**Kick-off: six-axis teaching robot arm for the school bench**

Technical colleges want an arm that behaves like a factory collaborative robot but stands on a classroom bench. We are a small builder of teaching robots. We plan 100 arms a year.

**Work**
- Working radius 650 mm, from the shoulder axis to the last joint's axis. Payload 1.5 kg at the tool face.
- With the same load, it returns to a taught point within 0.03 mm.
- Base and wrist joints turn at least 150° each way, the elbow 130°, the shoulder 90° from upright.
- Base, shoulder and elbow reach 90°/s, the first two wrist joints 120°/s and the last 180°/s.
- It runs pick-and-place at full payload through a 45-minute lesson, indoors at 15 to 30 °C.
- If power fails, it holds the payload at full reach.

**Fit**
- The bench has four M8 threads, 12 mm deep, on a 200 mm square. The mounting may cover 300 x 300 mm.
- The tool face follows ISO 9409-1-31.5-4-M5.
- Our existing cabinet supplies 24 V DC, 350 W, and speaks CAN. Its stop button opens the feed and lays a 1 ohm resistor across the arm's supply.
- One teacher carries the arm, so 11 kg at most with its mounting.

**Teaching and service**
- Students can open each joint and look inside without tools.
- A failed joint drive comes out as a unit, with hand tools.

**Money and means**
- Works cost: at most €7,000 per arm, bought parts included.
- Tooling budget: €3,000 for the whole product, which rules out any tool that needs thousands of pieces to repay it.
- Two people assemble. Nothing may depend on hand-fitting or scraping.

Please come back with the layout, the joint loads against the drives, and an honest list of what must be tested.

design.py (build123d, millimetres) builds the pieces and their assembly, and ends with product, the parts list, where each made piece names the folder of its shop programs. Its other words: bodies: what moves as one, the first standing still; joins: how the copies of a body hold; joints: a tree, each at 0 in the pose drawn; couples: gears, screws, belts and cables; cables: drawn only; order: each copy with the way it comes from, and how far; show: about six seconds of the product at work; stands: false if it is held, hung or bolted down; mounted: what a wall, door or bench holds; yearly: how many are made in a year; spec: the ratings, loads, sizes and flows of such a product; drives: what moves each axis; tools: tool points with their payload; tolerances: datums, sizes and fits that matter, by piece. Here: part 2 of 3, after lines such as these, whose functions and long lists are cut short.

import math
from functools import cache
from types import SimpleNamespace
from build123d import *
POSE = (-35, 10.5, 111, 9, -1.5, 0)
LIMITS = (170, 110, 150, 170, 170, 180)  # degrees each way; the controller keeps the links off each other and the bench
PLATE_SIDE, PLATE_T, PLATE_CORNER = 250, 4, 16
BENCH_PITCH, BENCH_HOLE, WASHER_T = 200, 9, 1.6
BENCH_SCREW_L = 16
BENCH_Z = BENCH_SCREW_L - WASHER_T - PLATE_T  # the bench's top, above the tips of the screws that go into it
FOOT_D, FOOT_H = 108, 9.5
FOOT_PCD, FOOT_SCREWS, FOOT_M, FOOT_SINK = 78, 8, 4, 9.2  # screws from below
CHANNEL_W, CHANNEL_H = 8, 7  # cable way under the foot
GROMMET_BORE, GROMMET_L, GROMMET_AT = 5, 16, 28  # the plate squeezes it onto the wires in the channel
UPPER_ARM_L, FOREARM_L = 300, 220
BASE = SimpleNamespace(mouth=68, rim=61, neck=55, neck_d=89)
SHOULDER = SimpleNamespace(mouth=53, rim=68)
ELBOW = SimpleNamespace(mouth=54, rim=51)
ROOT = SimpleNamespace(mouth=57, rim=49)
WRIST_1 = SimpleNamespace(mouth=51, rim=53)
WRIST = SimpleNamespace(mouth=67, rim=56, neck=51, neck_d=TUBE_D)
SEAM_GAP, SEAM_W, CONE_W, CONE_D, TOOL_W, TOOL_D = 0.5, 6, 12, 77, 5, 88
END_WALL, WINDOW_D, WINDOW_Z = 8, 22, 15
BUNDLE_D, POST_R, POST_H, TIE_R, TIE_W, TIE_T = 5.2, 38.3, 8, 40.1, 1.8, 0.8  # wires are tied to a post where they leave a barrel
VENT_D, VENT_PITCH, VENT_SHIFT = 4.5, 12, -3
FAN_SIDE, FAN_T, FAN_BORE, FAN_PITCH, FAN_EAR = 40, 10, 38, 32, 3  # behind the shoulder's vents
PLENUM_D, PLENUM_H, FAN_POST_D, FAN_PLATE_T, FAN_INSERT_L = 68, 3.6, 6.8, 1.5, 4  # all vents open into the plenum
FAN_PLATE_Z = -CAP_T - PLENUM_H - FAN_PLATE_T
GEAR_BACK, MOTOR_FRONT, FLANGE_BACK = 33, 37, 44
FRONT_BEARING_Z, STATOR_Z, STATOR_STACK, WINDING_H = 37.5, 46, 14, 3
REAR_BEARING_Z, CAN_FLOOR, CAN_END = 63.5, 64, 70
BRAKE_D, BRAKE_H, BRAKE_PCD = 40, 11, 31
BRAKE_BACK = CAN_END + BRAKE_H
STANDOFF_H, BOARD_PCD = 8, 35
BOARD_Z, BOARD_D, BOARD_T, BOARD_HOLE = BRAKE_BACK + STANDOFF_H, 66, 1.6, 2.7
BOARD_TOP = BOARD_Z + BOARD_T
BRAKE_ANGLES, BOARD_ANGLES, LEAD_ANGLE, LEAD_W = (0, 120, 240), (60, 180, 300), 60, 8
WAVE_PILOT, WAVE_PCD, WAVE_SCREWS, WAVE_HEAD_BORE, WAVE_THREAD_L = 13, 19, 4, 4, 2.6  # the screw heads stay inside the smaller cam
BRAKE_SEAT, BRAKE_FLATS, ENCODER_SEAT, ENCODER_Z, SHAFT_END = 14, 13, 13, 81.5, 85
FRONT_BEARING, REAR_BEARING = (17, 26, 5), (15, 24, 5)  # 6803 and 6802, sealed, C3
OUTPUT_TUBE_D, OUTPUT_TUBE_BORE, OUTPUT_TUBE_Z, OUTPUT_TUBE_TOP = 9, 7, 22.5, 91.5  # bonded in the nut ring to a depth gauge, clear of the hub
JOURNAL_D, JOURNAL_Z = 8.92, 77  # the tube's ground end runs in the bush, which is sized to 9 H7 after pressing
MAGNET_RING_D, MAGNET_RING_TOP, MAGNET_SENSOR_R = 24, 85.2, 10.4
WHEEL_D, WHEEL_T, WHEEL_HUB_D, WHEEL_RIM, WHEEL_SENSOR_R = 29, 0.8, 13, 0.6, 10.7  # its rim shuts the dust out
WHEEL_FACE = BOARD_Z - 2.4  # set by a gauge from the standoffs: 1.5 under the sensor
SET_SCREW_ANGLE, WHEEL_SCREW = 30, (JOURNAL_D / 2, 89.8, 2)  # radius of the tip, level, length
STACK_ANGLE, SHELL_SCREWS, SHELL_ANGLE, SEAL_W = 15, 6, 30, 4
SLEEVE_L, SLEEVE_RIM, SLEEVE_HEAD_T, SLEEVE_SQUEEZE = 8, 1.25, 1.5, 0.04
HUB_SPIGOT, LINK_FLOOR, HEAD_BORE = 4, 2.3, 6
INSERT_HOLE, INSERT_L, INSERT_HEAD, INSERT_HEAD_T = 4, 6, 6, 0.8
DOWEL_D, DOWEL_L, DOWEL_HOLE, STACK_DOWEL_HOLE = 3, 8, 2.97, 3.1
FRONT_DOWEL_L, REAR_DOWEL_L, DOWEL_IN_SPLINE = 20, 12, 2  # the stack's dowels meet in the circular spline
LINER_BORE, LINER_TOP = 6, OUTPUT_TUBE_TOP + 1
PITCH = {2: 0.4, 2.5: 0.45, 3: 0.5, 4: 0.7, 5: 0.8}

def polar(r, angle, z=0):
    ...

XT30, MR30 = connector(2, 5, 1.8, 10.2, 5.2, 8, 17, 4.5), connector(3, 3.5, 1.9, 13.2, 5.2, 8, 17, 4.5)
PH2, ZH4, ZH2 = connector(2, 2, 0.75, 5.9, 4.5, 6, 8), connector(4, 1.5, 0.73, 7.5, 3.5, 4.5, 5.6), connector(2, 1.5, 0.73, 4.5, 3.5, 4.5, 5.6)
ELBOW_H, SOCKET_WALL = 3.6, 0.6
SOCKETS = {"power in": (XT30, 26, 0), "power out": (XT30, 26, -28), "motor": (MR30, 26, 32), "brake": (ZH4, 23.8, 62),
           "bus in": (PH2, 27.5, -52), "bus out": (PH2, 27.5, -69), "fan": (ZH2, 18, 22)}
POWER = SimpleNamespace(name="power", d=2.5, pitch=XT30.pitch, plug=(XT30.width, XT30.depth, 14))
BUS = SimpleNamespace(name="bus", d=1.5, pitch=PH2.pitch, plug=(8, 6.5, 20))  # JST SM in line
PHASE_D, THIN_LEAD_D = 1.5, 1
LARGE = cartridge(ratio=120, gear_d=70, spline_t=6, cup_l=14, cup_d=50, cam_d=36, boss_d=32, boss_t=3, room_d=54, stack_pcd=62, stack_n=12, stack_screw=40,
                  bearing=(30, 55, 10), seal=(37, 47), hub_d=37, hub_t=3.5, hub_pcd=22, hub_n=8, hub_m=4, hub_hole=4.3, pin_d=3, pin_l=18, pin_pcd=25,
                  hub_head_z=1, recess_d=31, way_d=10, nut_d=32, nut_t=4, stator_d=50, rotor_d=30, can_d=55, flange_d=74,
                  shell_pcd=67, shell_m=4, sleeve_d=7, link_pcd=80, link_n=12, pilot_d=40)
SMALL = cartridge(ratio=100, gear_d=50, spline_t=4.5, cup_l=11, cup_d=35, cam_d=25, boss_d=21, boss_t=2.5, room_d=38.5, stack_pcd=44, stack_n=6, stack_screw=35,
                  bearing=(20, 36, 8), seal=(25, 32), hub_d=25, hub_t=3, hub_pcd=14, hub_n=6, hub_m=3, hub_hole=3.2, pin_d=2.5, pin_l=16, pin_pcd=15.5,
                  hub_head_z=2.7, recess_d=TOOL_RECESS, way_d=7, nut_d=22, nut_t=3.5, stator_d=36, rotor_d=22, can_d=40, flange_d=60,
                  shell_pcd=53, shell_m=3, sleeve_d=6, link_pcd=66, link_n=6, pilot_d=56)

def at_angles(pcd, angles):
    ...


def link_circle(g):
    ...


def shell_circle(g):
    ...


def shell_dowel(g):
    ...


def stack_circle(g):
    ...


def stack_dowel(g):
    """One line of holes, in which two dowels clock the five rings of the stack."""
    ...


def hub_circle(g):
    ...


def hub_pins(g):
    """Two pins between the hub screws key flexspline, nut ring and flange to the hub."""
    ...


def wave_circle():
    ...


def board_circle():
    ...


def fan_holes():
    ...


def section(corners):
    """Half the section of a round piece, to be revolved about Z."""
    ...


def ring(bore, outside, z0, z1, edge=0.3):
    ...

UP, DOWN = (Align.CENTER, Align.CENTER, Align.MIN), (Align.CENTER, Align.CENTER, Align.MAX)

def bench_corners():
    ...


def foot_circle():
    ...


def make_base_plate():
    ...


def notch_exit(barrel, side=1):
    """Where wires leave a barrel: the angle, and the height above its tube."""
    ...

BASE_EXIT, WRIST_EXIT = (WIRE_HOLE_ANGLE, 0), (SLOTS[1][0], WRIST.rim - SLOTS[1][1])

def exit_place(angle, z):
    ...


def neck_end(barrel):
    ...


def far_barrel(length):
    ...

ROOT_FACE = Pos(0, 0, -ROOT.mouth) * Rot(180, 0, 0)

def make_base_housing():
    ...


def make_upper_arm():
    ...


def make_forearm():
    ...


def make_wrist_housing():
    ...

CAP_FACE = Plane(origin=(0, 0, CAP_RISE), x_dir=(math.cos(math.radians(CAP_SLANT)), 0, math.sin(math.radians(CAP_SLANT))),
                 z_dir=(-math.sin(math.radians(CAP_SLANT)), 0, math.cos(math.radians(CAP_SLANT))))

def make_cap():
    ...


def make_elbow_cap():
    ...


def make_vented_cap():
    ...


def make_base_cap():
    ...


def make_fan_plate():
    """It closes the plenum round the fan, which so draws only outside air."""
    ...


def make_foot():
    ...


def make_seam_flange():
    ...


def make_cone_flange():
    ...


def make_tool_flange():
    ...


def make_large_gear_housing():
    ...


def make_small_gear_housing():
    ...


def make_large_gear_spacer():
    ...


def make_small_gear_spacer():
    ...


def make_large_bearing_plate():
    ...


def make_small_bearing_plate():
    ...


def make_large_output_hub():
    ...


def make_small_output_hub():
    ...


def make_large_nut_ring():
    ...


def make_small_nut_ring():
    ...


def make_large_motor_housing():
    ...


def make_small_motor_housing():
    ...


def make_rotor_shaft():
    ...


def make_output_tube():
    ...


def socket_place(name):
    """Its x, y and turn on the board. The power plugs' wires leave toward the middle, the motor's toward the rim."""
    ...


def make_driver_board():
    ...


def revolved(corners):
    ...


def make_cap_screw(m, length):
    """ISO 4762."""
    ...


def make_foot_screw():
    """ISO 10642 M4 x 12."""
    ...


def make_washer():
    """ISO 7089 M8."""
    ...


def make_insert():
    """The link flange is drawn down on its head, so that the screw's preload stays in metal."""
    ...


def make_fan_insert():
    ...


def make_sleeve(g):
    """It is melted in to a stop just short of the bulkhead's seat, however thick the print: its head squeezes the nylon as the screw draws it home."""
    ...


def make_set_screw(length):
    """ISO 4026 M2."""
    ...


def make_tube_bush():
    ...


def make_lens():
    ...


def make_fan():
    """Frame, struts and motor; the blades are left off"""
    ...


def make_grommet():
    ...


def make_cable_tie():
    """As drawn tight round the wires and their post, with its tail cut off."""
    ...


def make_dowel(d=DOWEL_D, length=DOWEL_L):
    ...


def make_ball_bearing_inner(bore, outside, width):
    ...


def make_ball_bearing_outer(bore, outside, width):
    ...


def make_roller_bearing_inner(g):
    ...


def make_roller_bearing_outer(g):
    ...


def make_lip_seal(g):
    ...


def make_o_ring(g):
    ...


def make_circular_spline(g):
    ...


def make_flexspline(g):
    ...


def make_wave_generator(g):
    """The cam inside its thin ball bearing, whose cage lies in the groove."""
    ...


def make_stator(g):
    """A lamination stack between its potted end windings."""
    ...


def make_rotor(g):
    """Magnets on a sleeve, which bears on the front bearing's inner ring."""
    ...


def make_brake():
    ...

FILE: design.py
def make_brake_disc():
    z = CAN_END
    with BuildPart() as disc:
        revolve(section([(0, z + 0.5), (8.6, z + 0.5), (8.6, z + 1.6), (12.7, z + 1.6), (12.7, z + 3.9), (8.6, z + 3.9), (8.6, z + 7), (0, z + 7)]), Axis.Z)
        with BuildSketch(Plane.XY.offset(z)):
            Circle(BRAKE_SEAT / 2)
            Rectangle(BRAKE_FLATS + 0.06, BRAKE_D, mode=Mode.INTERSECT)
        extrude(amount=BRAKE_H, mode=Mode.SUBTRACT)
    return disc.part


def set_screw_place(tip, z, length):
    return Rot(0, 0, SET_SCREW_ANGLE) * Pos(tip + length, 0, z) * Rot(0, 90, 0)


def make_motor_encoder_ring():
    """An unbroken ring, for an even field. It is bonded on its shoulder with a medium-strength retainer, and is drawn off to change the brake."""
    return revolved(ring(ENCODER_SEAT, MAGNET_RING_D, ENCODER_Z, MAGNET_RING_TOP))


def make_output_encoder_wheel():
    """It comes off with one set screw, to free the brake behind it."""
    bore, hub, rim, under, lip = JOURNAL_D / 2 + 0.01, WHEEL_HUB_D / 2, WHEEL_D / 2, WHEEL_FACE - WHEEL_T, BOARD_Z - WHEEL_RIM
    with BuildPart() as wheel:
        revolve(section([(bore, under, 0.3), (rim, under), (rim, lip), (rim - WHEEL_RIM, lip), (rim - WHEEL_RIM, WHEEL_FACE), (hub, WHEEL_FACE),
                         (hub, OUTPUT_TUBE_TOP, 0.3), (bore, OUTPUT_TUBE_TOP)]), Axis.Z)
        with Locations(set_screw_place(0, WHEEL_SCREW[1], 0)):
            Cylinder(1, WHEEL_HUB_D, align=UP, mode=Mode.SUBTRACT)
    return wheel.part


def make_cable_liner():
    """It keeps the wires off the metal of a hollow shaft."""
    return revolved(ring(LINER_BORE, OUTPUT_TUBE_BORE - 0.06, LARGE.hub_head_z, LINER_TOP, 0.15))


def make_standoff():
    with BuildPart() as standoff:
        with BuildSketch():
            RegularPolygon(4.5 / 2, 6, major_radius=False, rotation=30)
        extrude(amount=STANDOFF_H)
        Cylinder(2.5 / 2, 5, align=DOWN)
        with Locations((0, 0, STANDOFF_H)):
            Hole(2.5 / 2, 6)
    return standoff.part


def keyed(kind, inset):
    """A connector's outline, with +X along its pins; two cut corners key it."""
    with BuildSketch() as outline:
        Rectangle(kind.width - 2 * inset, kind.depth - 2 * inset)
        chamfer(outline.vertices().group_by(Axis.X)[0], kind.depth / 4 - inset / 2)
    return outline.sketch


def make_socket(kind):
    with BuildPart() as socket:
        extrude(keyed(kind, 0), kind.socket)
        extrude(keyed(kind, SOCKET_WALL).moved(Pos(0, 0, 2)), kind.socket, mode=Mode.SUBTRACT)
        with GridLocations(kind.pitch, 0, kind.poles, 1):
            Cylinder(kind.hole / 2 - 0.1, BOARD_T + 1, align=DOWN)
    return socket.part


def make_board_plug(kind):
    """Its nose is drawn a little tight, for the grip of its contacts"""
    with BuildPart() as plug:
        extrude(keyed(kind, SOCKET_WALL - 0.02).moved(Pos(0, 0, 2)), kind.socket - 2)
        extrude(keyed(kind, 0).moved(Pos(0, 0, kind.socket)), kind.top - kind.socket)
        if kind.elbow:
            with Locations((0, 0, kind.top)):
                Box(kind.width - 1, kind.elbow, ELBOW_H, align=(Align.CENTER, Align.MIN, Align.MAX))
    return plug.part


def make_power_plug():
    """A mated XT30 pair; its two cut corners key it."""
    width, height, length = POWER.plug
    with BuildPart() as plug:
        Box(width, height, length)
        chamfer(plug.edges().filter_by(Axis.Z).group_by(Axis.X)[0], 1.6)
        fillet(plug.edges().filter_by(Axis.Z).group_by(Axis.X)[-1], 0.8)
    return plug.part


def make_bus_plug():
    """A mated JST SM pair, with its latch and panel wings."""
    width, height, length = BUS.plug
    with BuildPart() as plug:
        Box(width - 2, height - 2, length)
        Box(width, height, length / 2)
        with Locations((0, height / 2 + 0.5, 2)):
            Box(3, 2, length / 2 + 2)
        with Locations((0, 0, -length / 4)):
            Box(width + 4, 3, 1.5)
    return plug.part


# ---- The chain of frames. OUTPUTS[j] turns with joint j's output flange, MOUTHS[j] with the barrel that holds its cartridge.
JOINTS = range(6)
SIZES = (LARGE, LARGE, LARGE, SMALL, SMALL, SMALL)
BARRELS = (BASE, SHOULDER, ELBOW, WRIST_1, WRIST, WRIST)
PLATE_AT = Pos(0, 0, BENCH_Z)
FOOT_AT = PLATE_AT * Pos(0, 0, PLATE_T + FOOT_H)
BASE_AT = FOOT_AT * Rot(0, 0, POSE[0] - 90) * Pos(0, 0, BASE.mouth)
SHOULDER_OUT = BASE_AT * neck_end(BASE) * Pos(0, 0, SEAM_W)
UPPER_ARM_AT = SHOULDER_OUT * Rot(0, 0, 180 + POSE[1]) * Pos(0, 0, SHOULDER.mouth)
ELBOW_AT = UPPER_ARM_AT * far_barrel(UPPER_ARM_L)
ELBOW_OUT = ELBOW_AT * Pos(0, 0, -ELBOW.mouth) * Rot(0, 0, 180 - POSE[2])
FOREARM_AT = ELBOW_OUT * Pos(0, 0, -SEAM_W) * ROOT_FACE.inverse()
WRIST_1_AT = FOREARM_AT * far_barrel(FOREARM_L)
WRIST_1_OUT = WRIST_1_AT * Pos(0, 0, -WRIST_1.mouth) * Rot(0, 0, 180 + POSE[3])
WRIST_2_AT = WRIST_1_OUT * Pos(0, 0, -CONE_W) * neck_end(WRIST).inverse()
WRIST_2_OUT = WRIST_2_AT * Pos(0, 0, -WRIST.mouth) * Rot(0, 0, 90 + POSE[4])
WRIST_3_AT = WRIST_2_OUT * Pos(0, 0, -CONE_W) * neck_end(WRIST).inverse()
TOOL_OUT = WRIST_3_AT * Pos(0, 0, -WRIST.mouth) * Rot(0, 0, POSE[5])
CENTRES = (BASE_AT, UPPER_ARM_AT, ELBOW_AT, WRIST_1_AT, WRIST_2_AT, WRIST_3_AT)
MOUTHS = [centre * Pos(0, 0, -barrel.mouth) for centre, barrel in zip(CENTRES, BARRELS)]
OUTPUTS = (FOOT_AT, SHOULDER_OUT, ELBOW_OUT, WRIST_1_OUT, WRIST_2_OUT, TOOL_OUT)
CAPS = [centre * Pos(0, 0, barrel.rim) * CAP_FACE.location for centre, barrel in zip(CENTRES, BARRELS)]
ROOT_CAP = FOREARM_AT * Pos(0, 0, ROOT.rim) * CAP_FACE.location
BIG, LITTLE, NECKED, LINED = (0, 1, 2), (3, 4, 5), (1, 2, 3, 4), (0, 2)
FLANGE_W = {1: SEAM_W, 2: SEAM_W, 3: CONE_W, 4: CONE_W}
FLIP = Rot(180, 0, 0)
EXITS = ((0, BASE_EXIT), (1, notch_exit(SHOULDER)), (2, notch_exit(ELBOW, -1)), (2, notch_exit(ELBOW)), (3, notch_exit(WRIST_1)),
         (4, notch_exit(WRIST)), (4, WRIST_EXIT), (5, notch_exit(WRIST)))
CHANNEL_Z = CHANNEL_H / 2 - FOOT_H
FAN_AT = CAPS[1] * Pos(0, 0, FAN_PLATE_Z)
CHAINED = JOINTS[:-1]  # the joints that pass supply and bus on


def socket_at(j, name):
    x, y, turn = socket_place(name)
    return MOUTHS[j] * Pos(x, y, BOARD_TOP) * Rot(0, 0, turn)


def in_sockets(piece, name, joints=JOINTS):
    return [socket_at(j, name) * piece for j in joints]


def aimed(frame, at, along, across):
    return frame * Plane(at, z_dir=along, x_dir=Vector(across).cross(Vector(along)).cross(Vector(along)) * -1).location


# In-line plugs: behind the foot, on the J5 cap and behind the J6 cap. Their +Z ends face the joint that they feed.
POWER_PLUGS = (aimed(FOOT_AT, (-7, 92, POWER.plug[1] / 2 - FOOT_H), (0, -1, 0), (1, 0, 0)),
               aimed(WRIST_2_AT, (-21, 22, 59), (-0.6, 0.8, -0.15), (0.8, 0.6, 0.17)),
               aimed(WRIST_3_AT, (-70, -19, 19), (-0.3, 0.45, 0.85), (1, 0.3, 0)))
BUS_PLUGS = (aimed(FOOT_AT, (8, 95, BUS.plug[1] / 2 - FOOT_H), (0, -1, 0), (1, 0, 0)),
             aimed(WRIST_2_AT, (-8, 21, 66), (-0.55, 0.8, 0), (-0.8, -0.55, 0)),
             aimed(WRIST_3_AT, (-52, -23, -4), (-0.45, 0.4, 0.8), (1, 0.3, 0)))


def fixed(piece, joints=JOINTS, z=0):
    return [MOUTHS[j] * Pos(0, 0, z) * piece for j in joints]


def turning(piece, joints=JOINTS):
    return [OUTPUTS[j] * piece for j in joints]


def pattern(piece, frames, joints, points, z, turn=Rot()):
    return [frames[j] * Pos(x, y, z) * turn * piece for j in joints for x, y in points]


if __name__ == "__main__":
    assembly = Compound(children=[
        PLATE_AT * make_base_plate(),  # Base plate-1
        *[PLATE_AT * Pos(x, y, PLATE_T) * make_washer() for x, y in bench_corners()],  # Bench washer
        *[PLATE_AT * Pos(x, y, PLATE_T + WASHER_T) * make_cap_screw(8, BENCH_SCREW_L) for x, y in bench_corners()],  # Bench screw
        *[PLATE_AT * Pos(x, y, 0.1) * FLIP * make_foot_screw() for x, y in foot_circle()],  # Foot screw, thread lock
        FOOT_AT * make_foot(),  # Foot-1
        BASE_AT * make_base_housing(),  # Base housing-1
        UPPER_ARM_AT * make_upper_arm(),  # Upper arm-1
        FOREARM_AT * make_forearm(),  # Forearm-1
        *fixed(make_wrist_housing(), (4, 5), WRIST.mouth),  # Wrist housing
        *turning(make_seam_flange(), (1, 2)),  # Seam flange
        *turning(make_cone_flange(), (3, 4)),  # Cone flange
        TOOL_OUT * make_tool_flange(),  # Tool flange-1
        *[at * make_cap() for at in (ROOT_CAP, *CAPS[3:])],  # Cap
        CAPS[0] * make_base_cap(),  # Base cap-1
        CAPS[0] * make_lens(),  # Lens-1
        CAPS[1] * make_vented_cap(),  # Vented cap-1
        FAN_AT * make_fan_plate(),  # Fan plate-1
        FAN_AT * make_fan(),  # Fan-1
        *[FAN_AT * Pos(x, y, FAN_PLATE_T) * FLIP * make_fan_insert() for x, y in fan_holes()],  # Fan insert
        *[FAN_AT * Pos(x, y, -FAN_EAR) * FLIP * make_cap_screw(3, 8) for x, y in fan_holes()],  # Fan screw, thread lock
        CAPS[2] * make_elbow_cap(),  # Elbow cap-1
        *fixed(make_large_gear_housing(), BIG),  # Large gear housing
        *fixed(make_small_gear_housing(), LITTLE),  # Small gear housing
        *fixed(make_large_gear_spacer(), BIG),  # Large gear spacer
        *fixed(make_small_gear_spacer(), LITTLE),  # Small gear spacer
        *fixed(make_large_bearing_plate(), BIG),  # Large bearing plate
        *fixed(make_small_bearing_plate(), LITTLE),  # Small bearing plate
        *fixed(make_large_motor_housing(), BIG),  # Large motor housing
        *fixed(make_small_motor_housing(), LITTLE),  # Small motor housing
        *turning(make_large_output_hub(), BIG),  # Large output hub
        *turning(make_small_output_hub(), LITTLE),  # Small output hub
        *turning(make_large_nut_ring(), BIG),  # Large nut ring
        *turning(make_small_nut_ring(), LITTLE),  # Small nut ring
        *turning(make_output_tube()),  # Output tube
        *fixed(make_rotor_shaft()),  # Rotor shaft
        *fixed(make_driver_board(), z=BOARD_Z),  # Driver board
        *turning(make_roller_bearing_inner(LARGE), BIG),  # Large roller bearing inner ring
        *fixed(make_roller_bearing_outer(LARGE), BIG),  # Large roller bearing outer ring
        *turning(make_roller_bearing_inner(SMALL), LITTLE),  # Small roller bearing inner ring
        *fixed(make_roller_bearing_outer(SMALL), LITTLE),  # Small roller bearing outer ring
        *fixed(make_lip_seal(LARGE), BIG),  # Large lip seal
        *fixed(make_lip_seal(SMALL), LITTLE),  # Small lip seal
        *fixed(make_o_ring(LARGE), BIG, MOTOR_FRONT - 1),  # Large O-ring
        *fixed(make_o_ring(SMALL), LITTLE, MOTOR_FRONT - 1),  # Small O-ring
        *fixed(make_circular_spline(LARGE), BIG),  # Large circular spline
        *fixed(make_circular_spline(SMALL), LITTLE),  # Small circular spline
        *turning(make_flexspline(LARGE), BIG),  # Large flexspline
        *turning(make_flexspline(SMALL), LITTLE),  # Small flexspline
        *fixed(make_wave_generator(LARGE), BIG),  # Large wave generator
        *fixed(make_wave_generator(SMALL), LITTLE),  # Small wave generator
        *fixed(make_stator(LARGE), BIG),  # Large stator
        *fixed(make_stator(SMALL), LITTLE),  # Small stator
        *fixed(make_rotor(LARGE), BIG),  # Large rotor
        *fixed(make_rotor(SMALL), LITTLE),  # Small rotor
        *fixed(make_ball_bearing_inner(*FRONT_BEARING), z=FRONT_BEARING_Z),  # Front bearing inner ring
        *fixed(make_ball_bearing_outer(*FRONT_BEARING), z=FRONT_BEARING_Z),  # Front bearing outer ring
        *fixed(make_ball_bearing_inner(*REAR_BEARING), z=REAR_BEARING_Z),  # Rear bearing inner ring
        *fixed(make_ball_bearing_outer(*REAR_BEARING), z=REAR_BEARING_Z),  # Rear bearing outer ring
        *fixed(make_tube_bush()),  # Tube bush
        *fixed(make_brake(), BIG),  # Large brake
        *fixed(make_brake(), LITTLE),  # Small brake
        *fixed(make_brake_disc(), BIG),  # Large brake disc
        *fixed(make_brake_disc(), LITTLE),  # Small brake disc
        *fixed(make_motor_encoder_ring()),  # Motor encoder ring
        *turning(make_output_encoder_wheel()),  # Output encoder wheel
        *turning(set_screw_place(*WHEEL_SCREW) * make_set_screw(WHEEL_SCREW[2])),  # Wheel set screw, thread lock
        *turning(make_cable_liner(), LINED),  # Cable liner
        *pattern(make_cap_screw(3, LARGE.stack_screw), MOUTHS, BIG, stack_circle(LARGE), LARGE.head_z, FLIP),  # Large stack screw, thread lock
        *pattern(make_cap_screw(3, SMALL.stack_screw), MOUTHS, LITTLE, stack_circle(SMALL), SMALL.head_z, FLIP),  # Small stack screw, thread lock
        *pattern(make_cap_screw(LARGE.hub_m, 25), OUTPUTS, BIG, hub_circle(LARGE), LARGE.hub_head_z, FLIP),  # Large hub screw, thread lock
        *pattern(make_cap_screw(SMALL.hub_m, 25), OUTPUTS, LITTLE, hub_circle(SMALL), SMALL.hub_head_z, FLIP),  # Small hub screw, thread lock
        *pattern(make_cap_screw(LARGE.shell_m, 16), MOUTHS, BIG, shell_circle(LARGE), FLANGE_BACK + SLEEVE_L + SLEEVE_HEAD_T),  # Large bulkhead screw, thread lock
        *pattern(make_cap_screw(SMALL.shell_m, 16), MOUTHS, LITTLE, shell_circle(SMALL), FLANGE_BACK + SLEEVE_L + SLEEVE_HEAD_T),  # Small bulkhead screw, thread lock
        *pattern(make_cap_screw(2, 4), MOUTHS, JOINTS, wave_circle(), GEAR_BACK - 2, FLIP),  # Wave generator screw, thread lock
        *pattern(make_cap_screw(2.5, 16), MOUTHS, JOINTS, at_angles(BRAKE_PCD, BRAKE_ANGLES), BRAKE_BACK),  # Brake screw, thread lock
        *pattern(make_standoff(), MOUTHS, JOINTS, board_circle(), BRAKE_BACK),  # Standoff
        *pattern(make_cap_screw(2.5, 6), MOUTHS, JOINTS, board_circle(), BOARD_TOP),  # Board screw, thread lock
        *[c for j in NECKED for c in pattern(make_cap_screw(3, 8), OUTPUTS, [j], link_circle(SIZES[j]), LINK_FLOOR - FLANGE_W[j])],  # Link screw, thread lock
        *[c for j in NECKED for c in pattern(make_insert(), OUTPUTS, [j], link_circle(SIZES[j]), -FLANGE_W[j])],  # Insert
        *pattern(make_sleeve(LARGE), MOUTHS, BIG, shell_circle(LARGE), FLANGE_BACK),  # Large sleeve
        *pattern(make_sleeve(SMALL), MOUTHS, LITTLE, shell_circle(SMALL), FLANGE_BACK),  # Small sleeve
        *[MOUTHS[j] * Pos(*shell_dowel(SIZES[j]), FLANGE_BACK - DOWEL_L / 2) * make_dowel() for j in JOINTS],  # Bulkhead dowel
        *[OUTPUTS[j] * Pos(SIZES[j].link_pcd / 2, 0, -FLANGE_W[j] - DOWEL_L / 2) * make_dowel() for j in NECKED],  # Link dowel
        *[MOUTHS[j] * Pos(*stack_dowel(SIZES[j])[0], SIZES[j].spline_z + DOWEL_IN_SPLINE - FRONT_DOWEL_L) * make_dowel(DOWEL_D, FRONT_DOWEL_L) for j in JOINTS],  # Front stack dowel
        *[MOUTHS[j] * Pos(*stack_dowel(SIZES[j])[0], GEAR_BACK - DOWEL_IN_SPLINE) * make_dowel(DOWEL_D, REAR_DOWEL_L) for j in JOINTS],  # Rear stack dowel
        *pattern(make_dowel(LARGE.pin_d, LARGE.pin_l), OUTPUTS, BIG, hub_pins(LARGE), LARGE.pin_z),  # Large hub pin
        *pattern(make_dowel(SMALL.pin_d, SMALL.pin_l), OUTPUTS, LITTLE, hub_pins(SMALL), SMALL.pin_z),  # Small hub pin
        *in_sockets(make_socket(XT30), "power in"),  # Power in socket
        *in_sockets(make_socket(XT30), "power out"),  # Power out socket
        *in_sockets(make_socket(PH2), "bus in"),  # Bus in socket
        *in_sockets(make_socket(PH2), "bus out"),  # Bus out socket
        *in_sockets(make_socket(MR30), "motor"),  # Motor socket
        *in_sockets(make_socket(ZH4), "brake"),  # Brake socket
        *in_sockets(make_socket(ZH2), "fan"),  # Fan socket
        *in_sockets(make_board_plug(XT30), "power in"),  # Power in plug
        *in_sockets(make_board_plug(XT30), "power out", CHAINED),  # Power out plug
        *in_sockets(make_board_plug(PH2), "bus in"),  # Bus in plug
        *in_sockets(make_board_plug(PH2), "bus out", CHAINED),  # Bus out plug
        *in_sockets(make_board_plug(MR30), "motor"),  # Motor plug
        *in_sockets(make_board_plug(ZH4), "brake"),  # Brake plug
        socket_at(1, "fan") * make_board_plug(ZH2),  # Fan plug-1
        *[at * make_power_plug() for at in POWER_PLUGS],  # Power plug
        *[at * make_bus_plug() for at in BUS_PLUGS],  # Bus plug
        FOOT_AT * Pos(0, GROMMET_AT, CHANNEL_Z) * Rot(-90, 0, 0) * make_grommet(),  # Grommet-1
        *[CENTRES[j] * exit_place(*where) * Pos(TIE_R, 0, 0) * make_cable_tie() for j, where in EXITS],  # Cable tie
    ])

# ---- What moves with what, and how it goes together
BODIES = ("ground", "base", "upper arm", "forearm", "wrist 1", "wrist 2", "tool")
AXES = ("J1 base", "J2 shoulder", "J3 elbow", "J4 wrist 1", "J5 wrist 2", "J6 tool")
HOLDER = [BODIES[k] for k in (1, 2, 2, 3, 4, 5)]  # the link that holds each cartridge
DRIVEN = [BODIES[k] for k in (0, 1, 3, 4, 5, 6)]  # the link on its output flange
SHELLS = ("Base housing-1", "Upper arm-1", "Upper arm-1", "Forearm-1", "Wrist housing-1", "Wrist housing-2")
NECKS = {1: "Base housing-1", 2: "Forearm-1", 3: "Wrist housing-1", 4: "Wrist housing-2"}
FLANGES = ("Foot-1", "Seam flange-1", "Seam flange-2", "Cone flange-1", "Cone flange-2", "Tool flange-1")
LIDS = ("Base cap-1", "Vented cap-1", "Elbow cap-1", "Cap-2", "Cap-3", "Cap-4")
RATINGS = ((30, 55, 90), (34, 55, 90), (30, 55, 90), (5, 12, 120), (5, 12, 120), (5, 12, 180))
LOCK = ", thread lock"
# Cap screws inside the arm are class 12.9. The thread lock is of medium strength, and seals the hub screws against the grease. Torques, N m:
# large hub 4, large bulkhead 3, small hub 1.7, stack and small bulkhead 1.4, link 1.2, foot 2.4, brake 0.5, board, fan and wave generator 0.4.
# The lock of the fan screws is a dry nylon patch: a liquid one would crack the PETG cap.


def copies(name, j, count=1):
    """The copies of a piece in joint j. Names in lower case come in a large and a small size."""
    if name[0].islower() or name == "O-ring":
        name, j = ("Large " if j in BIG else "Small ") + name, j % 3
    lock = LOCK if name.endswith("screw") and name != "Bench screw" else ""
    return [f"{name}{lock}-{j * count + k + 1}" for k in range(count)]


def one(name, j):
    return copies(name, j)[0]


def each(j, *names):
    return [one(name, j) for name in names]


def link_copies(name, j):
    before = sum(SIZES[k].link_n for k in NECKED if k < j)
    return [one(name, before + k) for k in range(SIZES[j].link_n)]


def point(frame, x=0, y=0, z=0):
    return [round(v, 4) for v in (frame * Pos(x, y, z)).position]


def way(frame, x=0, y=0, z=1):
    return [round(v, 7) for v in (frame * Pos(x, y, z)).position - frame.position]


def put(j, sense, *names, travel=120):
    """A step along joint j's axis: +1 from the cap's side, -1 from the mouth's."""
    return {"put": list(names), "from": way(MOUTHS[j], z=sense), "travel": travel}


def set_screw_step(name, frame, j):
    return {"put": copies(name, j), "from": way(frame, *polar(1, SET_SCREW_ANGLE)), "travel": 25}

def cartridge_steps(j):
    """The gear is greased as it goes in, but its clamped faces stay dry. Dowels and hub pins bring all screw holes into line.
    Flexspline and circular spline are meshed in the gear housing first, and the cam enters last.
    The stack screws are tightened crosswise while the rotor turns slowly, so that the cam centres the circular spline."""
    g = SIZES[j]
    rotor = [{"put": each(j, "bearing plate")}, put(j, 1, *each(j, "Front bearing inner ring", "Front bearing outer ring")),
             put(j, -1, one("Rotor shaft", j)), put(j, 1, one("Tube bush", j)), put(j, 1, one("rotor", j)),
             put(j, -1, one("wave generator", j)), put(j, -1, *copies("Wave generator screw", j, WAVE_SCREWS))]
    hub = [{"put": each(j, "output hub")}, put(j, 1, *copies("hub pin", j, 2))]
    tube = [{"put": each(j, "nut ring")}, put(j, 1, one("Output tube", j))]
    front = [{"put": each(j, "gear housing")}, put(j, 1, one("Front stack dowel", j)), put(j, 1, one("lip seal", j)),
             put(j, 1, *each(j, "roller bearing inner ring", "roller bearing outer ring")), {"group": f"hub {j + 1}", "steps": hub},
             put(j, 1, f"@hub {j + 1}"), put(j, 1, one("gear spacer", j)), put(j, 1, one("flexspline", j)),
             {"group": f"tube {j + 1}", "steps": tube}, put(j, 1, f"@tube {j + 1}"), put(j, 1, one("circular spline", j))]
    flange = [{"put": [FLANGES[j]]}] + ([put(j, -1, f"Link dowel-{j}")] if j in NECKED else [])
    liner = [put(j, 1, one("Cable liner", LINED.index(j)))] if j in LINED else []
    return {"group": f"cartridge {j + 1}", "steps": [
        {"put": each(j, "motor housing")}, put(j, 1, one("Bulkhead dowel", j)), put(j, -1, one("Rear stack dowel", j)),
        put(j, -1, *each(j, "Rear bearing inner ring", "Rear bearing outer ring")), put(j, -1, one("stator", j)),
        {"group": f"rotor {j + 1}", "steps": rotor}, put(j, -1, f"@rotor {j + 1}"), put(j, -1, one("O-ring", j)),
        {"group": f"front {j + 1}", "steps": front}, put(j, -1, f"@front {j + 1}"), put(j, -1, *copies("stack screw", j, g.stack_n)),
        {"group": f"flange {j + 1}", "steps": flange}, put(j, -1, f"@flange {j + 1}"), put(j, -1, *copies("hub screw", j, g.hub_n)),
        put(j, 1, *each(j, "brake", "brake disc")), put(j, 1, *copies("Brake screw", j, 3)),
        put(j, 1, one("Motor encoder ring", j)), put(j, 1, *copies("Standoff", j, 3)),
        put(j, 1, one("Output encoder wheel", j)), set_screw_step("Wheel set screw", OUTPUTS[j], j), *liner]}


def neck_steps(j):
    """Cartridge j is screwed by its flange to the link that it turns; a spare flange is the template for the inserts."""
    return [put(j, 1, *link_copies("Insert", j)), cartridge_steps(j), put(j, 1, f"@cartridge {j + 1}"), put(j, 1, *link_copies("Link screw", j))]


def sleeved(shell):
    """A shell, with the sleeves set in its bulkheads from the cap's side."""
    return [{"put": [shell]}] + [put(j, 1, *copies("sleeve", j, SHELL_SCREWS), travel=90) for j in JOINTS if SHELLS[j] == shell]


def sockets(j):
    return [one(f"{name.capitalize()} socket", j) for name in SOCKETS]


def board_plugs(j):
    """Each plug on joint j's board, with its socket."""
    names = [name for name in SOCKETS if name != "fan" and (j in CHAINED or "out" not in name)]
    fan = [("Fan plug-1", one("Fan socket", j))] * (j == 1)
    return [(one(f"{name.capitalize()} plug", j), one(f"{name.capitalize()} socket", j)) for name in names] + fan


def bulkhead_steps(j):
    """The cartridge's plugs have gone through the bulkhead ahead of it, and wait beside the board."""
    board = [{"put": each(j, "Driver board")}, put(j, 1, *sockets(j), travel=20)]
    return [put(j, 1, *copies("bulkhead screw", j, SHELL_SCREWS), travel=100), {"group": f"board {j + 1}", "steps": board},
            put(j, 1, f"@board {j + 1}", travel=60), put(j, 1, *copies("Board screw", j, 3), travel=60),
            put(j, 1, *[plug for plug, _ in board_plugs(j)], travel=50)]


def under_fan(*names):
    return {"put": list(names), "from": way(FAN_AT, z=-1), "travel": 50}


FAN_INSERTS, FAN_SCREWS = copies("Fan insert", 0, 4), copies("Fan screw", 0, 4)
TIES = copies("Cable tie", 0, len(EXITS))
order = [{"put": ["Base plate-1"]}, put(0, 1, "Grommet-1"), cartridge_steps(0), put(0, 1, "@cartridge 1"),
         put(0, -1, *copies("Foot screw", 0, FOOT_SCREWS)), put(0, 1, *copies("Bench washer", 0, 4)), put(0, 1, *copies("Bench screw", 0, 4)),
         {"group": "base", "steps": sleeved(SHELLS[0])}, put(0, 1, "@base"), *bulkhead_steps(0), *neck_steps(1),
         {"group": "upper arm", "steps": sleeved(SHELLS[1])}, put(1, 1, "@upper arm"), *bulkhead_steps(1)]
for j in (2, 3, 4):
    order += [{"group": DRIVEN[j], "steps": sleeved(NECKS[j]) + neck_steps(j)}, put(j, -1, "@" + DRIVEN[j]), *bulkhead_steps(j)]
order += [cartridge_steps(5), put(5, -1, "@cartridge 6"), *bulkhead_steps(5), {"put": TIES, "in_place": "tied"},
          {"group": "base cap", "steps": [{"put": [LIDS[0]]}, {"put": ["Lens-1"], "from": way(CAPS[0]), "travel": 10}]},
          {"group": "vented cap", "steps": [{"put": [LIDS[1]]}, under_fan(*FAN_INSERTS), under_fan("Fan plate-1"), under_fan("Fan-1"), under_fan(*FAN_SCREWS)]},
          *[put(j, 1, lid, travel=50) for j, lid in enumerate(("@base cap", "@vented cap", *LIDS[2:]))],
          put(2, -1, "Cap-1", travel=50), put(0, 1, *each(0, "Power plug", "Bus plug"), travel=20),
          put(4, 1, one("Power plug", 1), travel=30), put(4, 1, one("Bus plug", 1), travel=30),
          {"put": each(2, "Power plug", "Bus plug"), "from": way(WRIST_3_AT, -1, 0, 0), "travel": 30}]

bodies = {name: [] for name in BODIES}
bodies["ground"] += ["Base plate-1", "Grommet-1", *copies("Bench washer", 0, 4), *copies("Bench screw", 0, 4), *copies("Foot screw", 0, FOOT_SCREWS)]
bodies["base"] += ["Lens-1"]
bodies["upper arm"] += ["Fan plate-1", "Fan-1", *FAN_INSERTS, *FAN_SCREWS]
bodies["forearm"] += ["Cap-1"]
PLUG_BODIES = ("ground", "wrist 1", "wrist 2")
for k, body in enumerate(PLUG_BODIES):
    bodies[body] += each(k, "Power plug", "Bus plug")
joins = [["Cap-1", "Forearm-1", "snap"], ["Lens-1", LIDS[0], "glue"], *[[insert, LIDS[1], "press"] for insert in FAN_INSERTS]]
joints, couples, drives = [], [], []
for tie, (j, _) in zip(TIES, EXITS):
    bodies[HOLDER[j]] += [tie]
    joins += [[tie, SHELLS[j], "tie"]]  # a ratchet strap round the wires and their post
for j in JOINTS:
    rotor, axis, at = f"J{j + 1} rotor", way(MOUTHS[j], z=-1 if j == 2 else 1), point(MOUTHS[j], z=SIZES[j].bearing_z)
    bodies[HOLDER[j]] += [SHELLS[j]] * (j != 2) + [LIDS[j]] + each(
        j, "gear housing", "gear spacer", "bearing plate", "motor housing", "roller bearing outer ring", "lip seal", "O-ring",
        "circular spline", "stator", "Front bearing outer ring", "Rear bearing outer ring", "brake", "Driver board", "Bulkhead dowel",
        "Front stack dowel", "Rear stack dowel") + sockets(j) + [plug for plug, _ in board_plugs(j)]
    for name, count in (("stack screw", SIZES[j].stack_n), ("bulkhead screw", SHELL_SCREWS), ("sleeve", SHELL_SCREWS),
                        ("Brake screw", 3), ("Standoff", 3), ("Board screw", 3)):
        bodies[HOLDER[j]] += copies(name, j, count)
    bodies[DRIVEN[j]] += [FLANGES[j], *copies("hub screw", j, SIZES[j].hub_n), *copies("hub pin", j, 2)] + each(
        j, "output hub", "nut ring", "Output tube", "roller bearing inner ring", "flexspline", "Output encoder wheel", "Wheel set screw")
    bodies[rotor] = copies("Wave generator screw", j, WAVE_SCREWS) + each(
        j, "Rotor shaft", "rotor", "wave generator", "Front bearing inner ring", "Rear bearing inner ring", "Tube bush", "brake disc",
        "Motor encoder ring")
    joins += [[sleeve, SHELLS[j], "press"] for sleeve in copies("sleeve", j, SHELL_SCREWS)]
    joins += [[LIDS[j], SHELLS[j], "snap"]] + [[one(a, j), one(b, j), how] for a, b, how in (
        ("stator", "motor housing", "press"), ("Bulkhead dowel", "motor housing", "press"), ("lip seal", "gear housing", "press"),
        ("Front bearing outer ring", "bearing plate", "press"), ("Front bearing inner ring", "Rotor shaft", "press"),
        ("Rear bearing outer ring", "motor housing", "press"), ("Rear bearing inner ring", "Rotor shaft", "glue"),
        ("Tube bush", "Rotor shaft", "press"), ("rotor", "Rotor shaft", "glue"), ("Output tube", "nut ring", "glue"),
        ("Motor encoder ring", "Rotor shaft", "glue"), ("Front stack dowel", "gear housing", "press"), ("Rear stack dowel", "motor housing", "press"))]
    joins += [[pin, one("output hub", j), "press"] for pin in copies("hub pin", j, 2)]
    joins += [[socket, one("Driver board", j), "solder"] for socket in sockets(j)] + [[*mates, "press"] for mates in board_plugs(j)]
    if j in LINED:
        bodies[DRIVEN[j]] += each(LINED.index(j), "Cable liner")
        joins += [[one("Cable liner", LINED.index(j)), one("Output tube", j), "glue"]]
    if j in NECKED:
        bodies[DRIVEN[j]] += [f"Link dowel-{j}", *link_copies("Insert", j), *link_copies("Link screw", j)]
        joins += [[f"Link dowel-{j}", FLANGES[j], "press"]] + [[insert, NECKS[j], "press"] for insert in link_copies("Insert", j)]
    joints += [{"name": AXES[j], "type": "hinge", "on": BODIES[j], "moves": BODIES[j + 1], "at": at, "axis": axis,
                "range": [-LIMITS[j] - POSE[j], LIMITS[j] - POSE[j]]},
               {"name": rotor, "type": "hinge", "on": HOLDER[j], "moves": rotor, "at": point(MOUTHS[j], z=FRONT_BEARING_Z), "axis": axis}]
    couples += [{"follows": rotor, "drive": AXES[j], "ratio": SIZES[j].ratio * (1 if HOLDER[j] == BODIES[j + 1] else -1),
                 "between": each(j, "wave generator", "flexspline"), "unit": True}]
    drives += [dict(zip(("rated", "peak", "speed"), RATINGS[j]), joint=AXES[j], by=each(j, "stator", "rotor"), brake=True)]


# ---- Wiring
RED, JET = "#d8201c rubber", "black rubber"


def on(j, *corners):
    """Corners of a cable's way round joint j's barrel: radius, angle from the tube, height above the mouth."""
    return [(HOLDER[j], Vector(point(MOUTHS[j], *polar(*corner)))) for corner in corners]


def past_tie(k, start, end):
    """The straight way through the k-th exit, from one radius to another."""
    j, (angle, z) = EXITS[k]
    return on(j, *[(r, angle, BARRELS[j].mouth + z) for r in (start, end)])


def through(j, *heights):
    """The way up the hollow output tube of joint j."""
    return [(DRIVEN[j], Vector(point(OUTPUTS[j], z=z))) for z in heights]


def along(body, frame, *corners):
    return [(body, Vector(point(frame, *corner))) for corner in corners]


def socket(j, name, rise):
    """A cable's end: the body, a frame with the pins along X and the wires leaving along Z, and their straight length."""
    kind = SOCKETS[name][0]
    outlet = Pos(0, kind.elbow, kind.top - ELBOW_H / 2) * Rot(-90, 0, 0) if kind.elbow else Pos(0, 0, kind.top)
    return HOLDER[j], socket_at(j, name) * outlet, rise


def plug(pair, k, end, rise=9):
    at = (POWER_PLUGS if pair is POWER else BUS_PLUGS)[k]
    return PLUG_BODIES[k], at * (Rot() if end > 0 else FLIP) * Pos(0, 0, pair.plug[2] / 2), rise


def cable(d, finish, corners):
    """A wire that rounds the corners: it passes its ends and the middle of each inner stretch."""
    spots = []
    for k, ((body, a), (last, b)) in enumerate(zip(corners, corners[1:])):
        body, at = (body, a) if k == 0 else (last, b) if k == len(corners) - 2 else (body, (a + b) / 2)
        spots.append([body, [round(v, 2) for v in at], [round(v, 3) for v in (b - a).normalized()]])
    return {"d": d, "finish": finish, "through": spots}


def twin(pair, start, route, end):
    """A red and a black wire side by side, from pin to pin."""
    wires, sleeved = [], pair is POWER and route[-1] in (WRIST_IN[4][-1], WRIST_IN[5][-1])
    for side, finish in ((-1, JET), (1, JET if sleeved else RED)):
        tails = [along(body, at, (side * pair.pitch / 2, 0, 0), (side * pair.pitch / 2, 0, rise)) for body, at, rise in (start, end)]
        centres, across, corners = [tails[0][1], *route, tails[1][1]], Vector(way(start[1], *((1, 0, 0) if pair is POWER else (0, 1, 0)))), []
        for (_, before), (body, here), (_, after) in zip(centres, centres[1:], centres[2:]):
            heading = ((here - before).normalized() + (after - here).normalized()).normalized()
            across = (across - heading * across.dot(heading)).normalized()
            corners.append((body, here + across * side * (1.3 if pair is POWER else 1.5)))
        wires.append(cable(pair.d, finish, tails[0] + corners + tails[1][::-1]))
    return wires


def board_lead(j, name, pole, d, finish, corners):
    """A wire from those corners to one pole of a plug on joint j's board."""
    kind = SOCKETS[name][0]
    body, at, rise = socket(j, name, 4 * d)
    x = (pole - (kind.poles - 1) / 2) * kind.pitch
    return cable(d, finish, corners + along(body, at, (x, 0, rise), (x, 0, 0)))


def motor_leads(j):
    """Phases and thermistor leave the end winding by the notch in the can. With the brake's leads they rise round the board's edge,
    and are long enough to be plugged in and out from the open end of the barrel."""
    coil, z, face, leads = SIZES[j].winding_d / 2 - 1, STATOR_Z + STATOR_STACK + 2, MOUTHS[j] * Rot(0, 0, LEAD_ANGLE), []
    for k, finish in enumerate(("yellow rubber", "green rubber", "blue rubber")):
        start = along(HOLDER[j], face, (coil, 0.4 - 1.6 * k, z), (36, 0.4 - 1.6 * k, z))
        leads.append(board_lead(j, "motor", k, PHASE_D, finish, start + on(j, (38, 44 - 3 * k, 74), (37, 36 - 5 * k, 88))))
    for k, finish in enumerate(("white rubber", "white rubber", JET, RED)):
        y = 2.9 - 1.1 * k
        start = ((coil, y, z), (37, y, z), (39, y + 9, 78)) if k < 2 else ((BRAKE_D / 2, y, CAN_END + 5), (30, y, CAN_END + 5), (36, y + 5, 82))
        leads.append(board_lead(j, "brake", k, THIN_LEAD_D, finish, along(HOLDER[j], face, *start, (35.5, y + 0.5, BOARD_TOP + 10))))
    return leads


def fan_leads():
    """They let the vented cap come 50 mm off its barrel before they are unplugged."""
    side = VENT_SHIFT - FAN_SIDE / 2
    return [board_lead(1, "fan", k, THIN_LEAD_D, finish, along(HOLDER[1], FAN_AT, (side, 10 + 1.1 * k, 2 - FAN_T), (side - 7 - k, 10 + 1.1 * k, 2 - FAN_T))
                       + on(1, (29 + k, -155, 97), (18 + k, -115, 96), (9 + k, 30, 100))) for k, finish in enumerate((JET, RED))]


# The ways of the harness. Power and bus share a way inside the links, and part at their sockets and in the loops outside.
# The loops at J2, J4 and J5 are longer than the 210, 365 and 310 mm that the ends of those ranges ask; J4's slack hangs behind the wrist
INLET = along("ground", FOOT_AT, (0, 62, CHANNEL_Z), (0, 22, CHANNEL_Z), (0, 0, CHANNEL_Z)) + through(0, 10, 84) + on(0, (0, 0, 106))
BASE_OUT = on(0, (38, -88, 106), (37, -109, 88)) + past_tie(0, 31, 57) + on(0, (58, -92, 40), (56, -75, 0))
BASE_LOOP = {"power": along("base", PLATE_AT, (-56, -12, 11), (-67, -71, 11), (-81, -121, 11)) + on(1, (70, 174, 116), (64, 158, 132), (61, 134, 121)),
             "bus": along("base", PLATE_AT, (-54, -10, 9), (-36, -46, 8), (-42, -73, 7), (-66, -78, 14)) + on(1, (57, 157, 74), (60, 136, 86))}
SHOULDER_IN = past_tie(1, 58, 30) + on(1, (4, 90, 101))
SHOULDER_OUT_WAY = on(1, (37, -90, 102), (37, -80, 78), (33, -15, 70), (50, 0, 68))
UPPER_TUBE = along("upper arm", UPPER_ARM_AT, (90, 0, WINDOW_Z), (UPPER_ARM_L - 90, 0, WINDOW_Z))
ELBOW_THROUGH = on(2, (50, 0, 69), (33, -8, 69), (35, -50, 70), (34, -90, 76)) + past_tie(2, 29, 55)
ELBOW_LOOP = {"power": on(2, (50, -134, 54), (51, -172, 48), (59, 153, 58)), "bus": on(2, (49, -136, 60), (50, -174, 55), (57, 152, 68))}
ELBOW_IN = past_tie(3, 59, 29) + on(2, (37, 94, 81), (37, 86, 102), (4, 60, 103))
ELBOW_OUT_WAY = on(2, (0, 0, 103)) + through(2, 84, 0)
FOREARM_TUBE = along("forearm", FOREARM_AT, (0, 0, WINDOW_Z - 3), (40, 0, WINDOW_Z), (FOREARM_L - 80, 0, WINDOW_Z))
WRIST_1_IN = on(3, (50, 0, 66), (33, -5, 66), (36, -40, 72))
WRIST_1_RISE = {"power": on(3, (37, -85, 80), (36, -92, 99), (5, -90, 99)), "bus": on(3, (38, -50, 86), (38, -52, 104))}
WRIST_1_OUT_WAY = on(3, (8, 45, 103), (38, 88, 101), (35, 92, 81)) + past_tie(4, 29, 57)
WRIST_1_LOOP = {"power": on(3, (53, 102, 67), (51, 94, 36), (51, 96, -10)), "bus": on(3, (51, 121, 60), (49, 106, 32), (50, 96, -10))}
OVER_CAP = {"power": along("wrist 1", WRIST_2_AT, (50, -36, 26), (54, -14, 48), (55, 24, 42), (54, 50, 44), (54, 46, 70), (50, -14, 72), (14, -20, 70), (-4, -2, 64)),
            "bus": along("wrist 1", WRIST_2_AT, (50, -34, 30), (58, -12, 50), (59, 24, 45), (58, 52, 45), (58, 48, 73), (53, -16, 73), (20, -20, 71))}
ROUND_CAP = {"power": [], "bus": on(4, (56, 124, 118))}
WRIST_IN = {j: past_tie(k, 56, 30) + on(j, (4, 90, 104)) for j, k in ((4, 5), (5, 7))}
WRIST_2_OUT_WAY = {"power": on(4, (10, -50, 122)), "bus": on(4, (26, -78, 120))}
WRIST_2_EXIT = on(4, (31, -54, 121)) + past_tie(6, 31, 55)
WRIST_2_LOOP = {"power": on(4, (56, -70, 80), (60, -70, 50), (56, -38, 12)), "bus": on(4, (53, -72, 82), (57, -70, 50), (53, -39, 12))}
BEHIND_TOOL = {"power": on(5, (66, -60, 84), (57, -95, 62), (56, -136, 49)), "bus": on(5, (63, -60, 82), (53, -95, 58), (51, -128, 46))}
TOOL_LOOP = {"power": on(5, (66, 165, 102)), "bus": on(5, (64, -176, 92), (58, 160, 110))}

# Supply: one 24 V rail, 15 A at most, from the cabinet's 350 W unit and its fuse. It comes in at the plugs behind the foot and is
# chained from driver board to driver board by the thick pair (1 mm2, XT30). The thin pair is the CAN bus, chained the same way.
# Braking: above 27 V the cabinet's chopper switches its 1 ohm, 100 W resistor across the rail, ahead of the boards' 28.9 V suppressors.
# Stop: the button drops the cabinet's two contactors, which open the feed and lay that resistor across the arm's rail. A falling arm
# then can't hold the rail above 14 V. Below 17 V each board's lock-out cuts its brake coil and its gate supply, without the controller.
# Each board makes its own 5 V and 3.3 V (0.2 A) and 12 V (gates), and carries the motor's magnetic and the output's optical angle sensor.
# It drives its motor (three leads; 5 A rated, limited to 8 A, which gives the joint's peak torque; the controller holds running torque lower, to 35 N m in J1 to J3 and 9 N m in J4 to J6), reads the winding's thermistor
# (two leads; current is cut back from 70 C), and releases its brake (two leads, 24 V, 0.2 A at most; then held open at half voltage).
# A joint that has stood for a second closes its brake and rests its motor. J2's board also feeds the fan (two leads, 24 V, 0.06 A).
# The wires through J1 and J3 are threaded before their plugs are fitted, and come out with their cartridge.
cables = [lead for j in JOINTS for lead in motor_leads(j)] + fan_leads()
for pair in (POWER, BUS):
    feed, onward, name = f"{pair.name} in", f"{pair.name} out", pair.name
    low, high = (5, 11) if pair is POWER else (5.5, 8)  # straight lengths from a plug
    for start, route, end in (
            (plug(pair, 0, 1), INLET, socket(0, feed, low)),
            (socket(0, onward, high), BASE_OUT + BASE_LOOP[name] + SHOULDER_IN, socket(1, feed, low)),
            (socket(1, onward, high), SHOULDER_OUT_WAY + UPPER_TUBE + ELBOW_THROUGH + ELBOW_LOOP[name] + ELBOW_IN, socket(2, feed, low)),
            (socket(2, onward, low), ELBOW_OUT_WAY + FOREARM_TUBE + WRIST_1_IN + WRIST_1_RISE[name], socket(3, feed, low)),
            (socket(3, onward, low), WRIST_1_OUT_WAY + WRIST_1_LOOP[name] + OVER_CAP[name], plug(pair, 1, -1)),
            (plug(pair, 1, 1, 19), ROUND_CAP[name] + WRIST_IN[4], socket(4, feed, low)),
            (socket(4, onward, high), WRIST_2_OUT_WAY[name] + WRIST_2_EXIT + WRIST_2_LOOP[name] + BEHIND_TOOL[name], plug(pair, 2, -1, 14)),
            (plug(pair, 2, 1), TOOL_LOOP[name] + WRIST_IN[5], socket(5, feed, low))):
        cables += twin(pair, start, route, end)


def made(material, finish, *names):
    return {name: {"folder": name.lower().replace(" ", "_"), "material": material, "finish": finish} for name in names}


def both(*names):
    return [f"{size} {name}" for name in names for size in ("Large", "Small")]


def unit(bought, finish, material="steel", **grams):
    """The pieces of one bought unit, each with its mass."""
    return {name.replace("_", " "): {"bought": bought, "finish": finish, "material": material, "grams": g} for name, g in grams.items()}


def thread(m, start, end, male=False):
    return {"male": male, "d": m, "pitch": PITCH[m], "from": list(start), "to": list(end)}


ALUMINIUM, BLACK, YELLOW, WHITE = "aluminium 6061-T6", "#141414 paint", "#f0b400 plastic", "white plastic"
pieces = {
    **made("mild steel S235", BLACK, "Base plate"),
    **made("PA12", BLACK, "Base housing", "Upper arm", "Forearm", "Wrist housing"),
    **made("PETG", "#12b2c8 plastic", "Cap", "Base cap", "Elbow cap", "Vented cap"),
    **made(ALUMINIUM, BLACK, "Foot", "Seam flange", "Cone flange", "Tool flange"),
    **made(ALUMINIUM, "aluminium", *both("gear housing", "gear spacer", "bearing plate", "motor housing")),
    **made("aluminium 7075-T6", "aluminium", *both("output hub")),
    **made("aluminium 5052-H32", "aluminium", "Fan plate"),
    **made("steel C45", "blackened steel", "Rotor shaft", *both("nut ring")),
    **made("stainless steel 304", "stainless steel", "Output tube"),
    **made("FR4", "green", "Driver board"),
    **unit("crossed roller bearing RB3010, 30 x 55 x 10", "steel", Large_roller_bearing_inner_ring=48, Large_roller_bearing_outer_ring=72),
    **unit("crossed roller bearing RB2008, 20 x 36 x 8", "steel", Small_roller_bearing_inner_ring=15, Small_roller_bearing_outer_ring=25),
    **unit("strain wave reducer set, short cup, size 20, 120:1", "steel", Large_circular_spline=60, Large_flexspline=22, Large_wave_generator=48),
    **unit("strain wave reducer set, short cup, size 14, 100:1", "steel", Small_circular_spline=28, Small_flexspline=10, Small_wave_generator=22),
    **unit("frameless brushless motor 50 x 14, 24 V, 0.5 N m, 1.4 N m peak, with winding thermistor", "copper", Large_stator=100),
    **unit("frameless brushless motor 50 x 14, 24 V, 0.5 N m, 1.4 N m peak, with winding thermistor", "blackened steel", Large_rotor=40),
    **unit("frameless brushless motor 36 x 14, 24 V, 0.16 N m, 0.5 N m peak, with winding thermistor", "copper", Small_stator=55),
    **unit("frameless brushless motor 36 x 14, 24 V, 0.16 N m, 0.5 N m peak, with winding thermistor", "blackened steel", Small_rotor=18),
    **unit("spring-applied brake 24 V 5 W, 0.45 N m", "zinc steel", Large_brake=68, Large_brake_disc=6),
    **unit("spring-applied brake 24 V 3 W, 0.15 N m", "zinc steel", Small_brake=68, Small_brake_disc=6),
    **unit("two-pole magnet ring of the absolute motor encoder, diametral, N42SH, 13 x 24", "blackened steel", Motor_encoder_ring=9),
    **unit("reflective code wheel of the absolute output encoder, 22 bit, polycarbonate on a brass hub, 29 across", "chrome", "brass", Output_encoder_wheel=4),
    **unit("fan 40 x 40 x 10, 24 V 1.5 W, 12 m3/h", "black plastic", "PBT-GF30", Fan=14),
    **unit("panel lens for an indicator lamp, 3 mm", "clear", "acrylic", Lens=0.1),
    **unit("hardened dowel pin ISO 8734 3 m6 x 18", "steel", Large_hub_pin=1),
    **unit("hardened dowel pin ISO 8734 2.5 m6 x 16", "steel", Small_hub_pin=0.6),
    **unit("headed heat-set insert M3 x 6, knurl 4.5, head 6", "brass", "brass", Insert=0.4),
    **unit("lip seal 37 x 47 x 4", "black rubber", "rubber NBR", Large_lip_seal=4),
    **unit("lip seal 25 x 32 x 4", "black rubber", "rubber NBR", Small_lip_seal=2),
    **unit("nylon tube 6 x 7, cut to length", "white plastic", "PA6", Cable_liner=1),
    **unit("oiled sintered bronze bush 9 x 11 x 6", "bronze", "sintered bronze", Tube_bush=1.3),
    **unit("headed heat-set compression sleeve for M4, 8 long, knurl 7.5, head 9.5", "brass", "brass", Large_sleeve=2.2),
    **unit("headed heat-set compression sleeve for M3, 8 long, knurl 6.5, head 8.5", "brass", "brass", Small_sleeve=1.9),
    **unit("rubber cable grommet 5 x 8, 16 long", "black rubber", "rubber EPDM", Grommet=0.6),
    **unit("cable tie 1.8 x 71", "black plastic", "PA6", Cable_tie=0.1),
    **unit("hexagon standoff M2.5 x 8, male and female", "brass", "brass", Standoff=1),
    **unit("XT30 plug and socket, 15 A", YELLOW, "PA6", Power_plug=2),
    **unit("JST SM plug and socket, two poles", "black plastic", "PA6", Bus_plug=1),
    **unit("XT30UPB-M board socket, 15 A", YELLOW, "PA6", Power_in_socket=0.8),
    **unit("XT30UPB-F board socket, 15 A", YELLOW, "PA6", Power_out_socket=0.8),
    **unit("XT30 female plug, angled, 15 A", YELLOW, "PA6", Power_in_plug=1.2),
    **unit("XT30 male plug, angled, 15 A", YELLOW, "PA6", Power_out_plug=1.2),
    **unit("MR30PB-F board socket, 15 A", YELLOW, "PA6", Motor_socket=1.1),
    **unit("MR30 male plug, angled, 15 A", YELLOW, "PA6", Motor_plug=1.6),
    **unit("JST B2B-PH-K board socket, two poles", WHITE, "PA6", Bus_in_socket=0.2, Bus_out_socket=0.2),
    **unit("JST PHR-2 plug, two poles", WHITE, "PA6", Bus_in_plug=0.1, Bus_out_plug=0.1),
    **unit("JST B4B-ZR board socket, four poles, 1 A", WHITE, "PA6", Brake_socket=0.2),
    **unit("JST ZHR-4 plug, four poles, 1 A", WHITE, "PA6", Brake_plug=0.1),
    **unit("JST B2B-ZR board socket, two poles, 1 A", WHITE, "PA6", Fan_socket=0.1),
    **unit("JST ZHR-2 plug, two poles, 1 A", WHITE, "PA6", Fan_plug=0.1),
    **{name + LOCK * name.endswith("screw"): {"bought": bought} for name, bought in {
        "Front bearing inner ring": "BEARING 6803", "Front bearing outer ring": "BEARING 6803",
        "Rear bearing inner ring": "BEARING 6802", "Rear bearing outer ring": "BEARING 6802",
        "Large O-ring": "ORING 70x1", "Small O-ring": "ORING 50x1", "Fan insert": "INSERT M3x4", "Fan screw": "ISO4762 M3x8",
        "Front stack dowel": "ISO2338 3x20", "Rear stack dowel": "ISO2338 3x12", "Wheel set screw": "ISO4026 M2x2",
        "Bulkhead dowel": "ISO2338 3x8", "Link dowel": "ISO2338 3x8", "Foot screw": "ISO10642 M4x12",
        "Large stack screw": "ISO4762 M3x40", "Small stack screw": "ISO4762 M3x35", "Large hub screw": "ISO4762 M4x25",
        "Small hub screw": "ISO4762 M3x25", "Large bulkhead screw": "ISO4762 M4x16", "Small bulkhead screw": "ISO4762 M3x16",
        "Wave generator screw": "ISO4762 M2x4", "Brake screw": "ISO4762 M2.5x16", "Board screw": "ISO4762 M2.5x6",
        "Link screw": "ISO4762 M3x8"}.items()},
    "Bench washer": {"bought": "ISO7089 M8", "finish": "stainless steel"},
    "Bench screw": {"bought": "ISO4762 M8x16", "finish": "stainless steel"},
}
for name in both("brake"):
    pieces[name]["threads"] = [thread(2.5, (x, y, BRAKE_BACK), (x, y, BRAKE_BACK - 7)) for x, y in board_circle()]

pieces["Output encoder wheel"]["threads"] = [thread(2, *[polar(r, SET_SCREW_ANGLE, WHEEL_SCREW[1]) for r in (WHEEL_HUB_D / 2, WHEEL_SCREW[0])])]
pieces["Cable tie"]["flexible"] = True
pieces["Insert"]["threads"] = [thread(3, (0, 0, 0), (0, 0, -INSERT_L))]
pieces["Standoff"]["threads"] = [thread(2.5, (0, 0, 0), (0, 0, -5), male=True), thread(2.5, (0, 0, STANDOFF_H), (0, 0, STANDOFF_H - 6))]


def fit(d, z, size, run_out=None):
    """A diameter about the axis; its band lies on the size as drawn."""
    return {"at": [*polar(d / 2, 100)[:2], z], "size": size, "ra": 0.8} | ({"position": run_out} if run_out else {})


def pin_holes(points, z):
    return [{"at": [x, y, z], "size": "JS7", "position": 0.02} for x, y in points]


def face(d, z):
    return {"at": [*polar(d / 2, 100)[:2], z], "place": 0.05}


def held_to(seat, register, *features):
    """The datums are a face and a diameter, each as (diameter, level)."""
    return {"general": "ISO 2768-mK", "datums": [[*polar(d / 2, 100)[:2], z] for d, z in (seat, register)], "features": list(features)}


# Every seat, register and seal track has its band. The gear's registers are of grade 6, and run true within 0.02.
# The lengths of the clamped stack are held to 0.05, which leaves 0.1 of CLAMP_GAP with the thinnest bearing and spline.
tolerances = {}
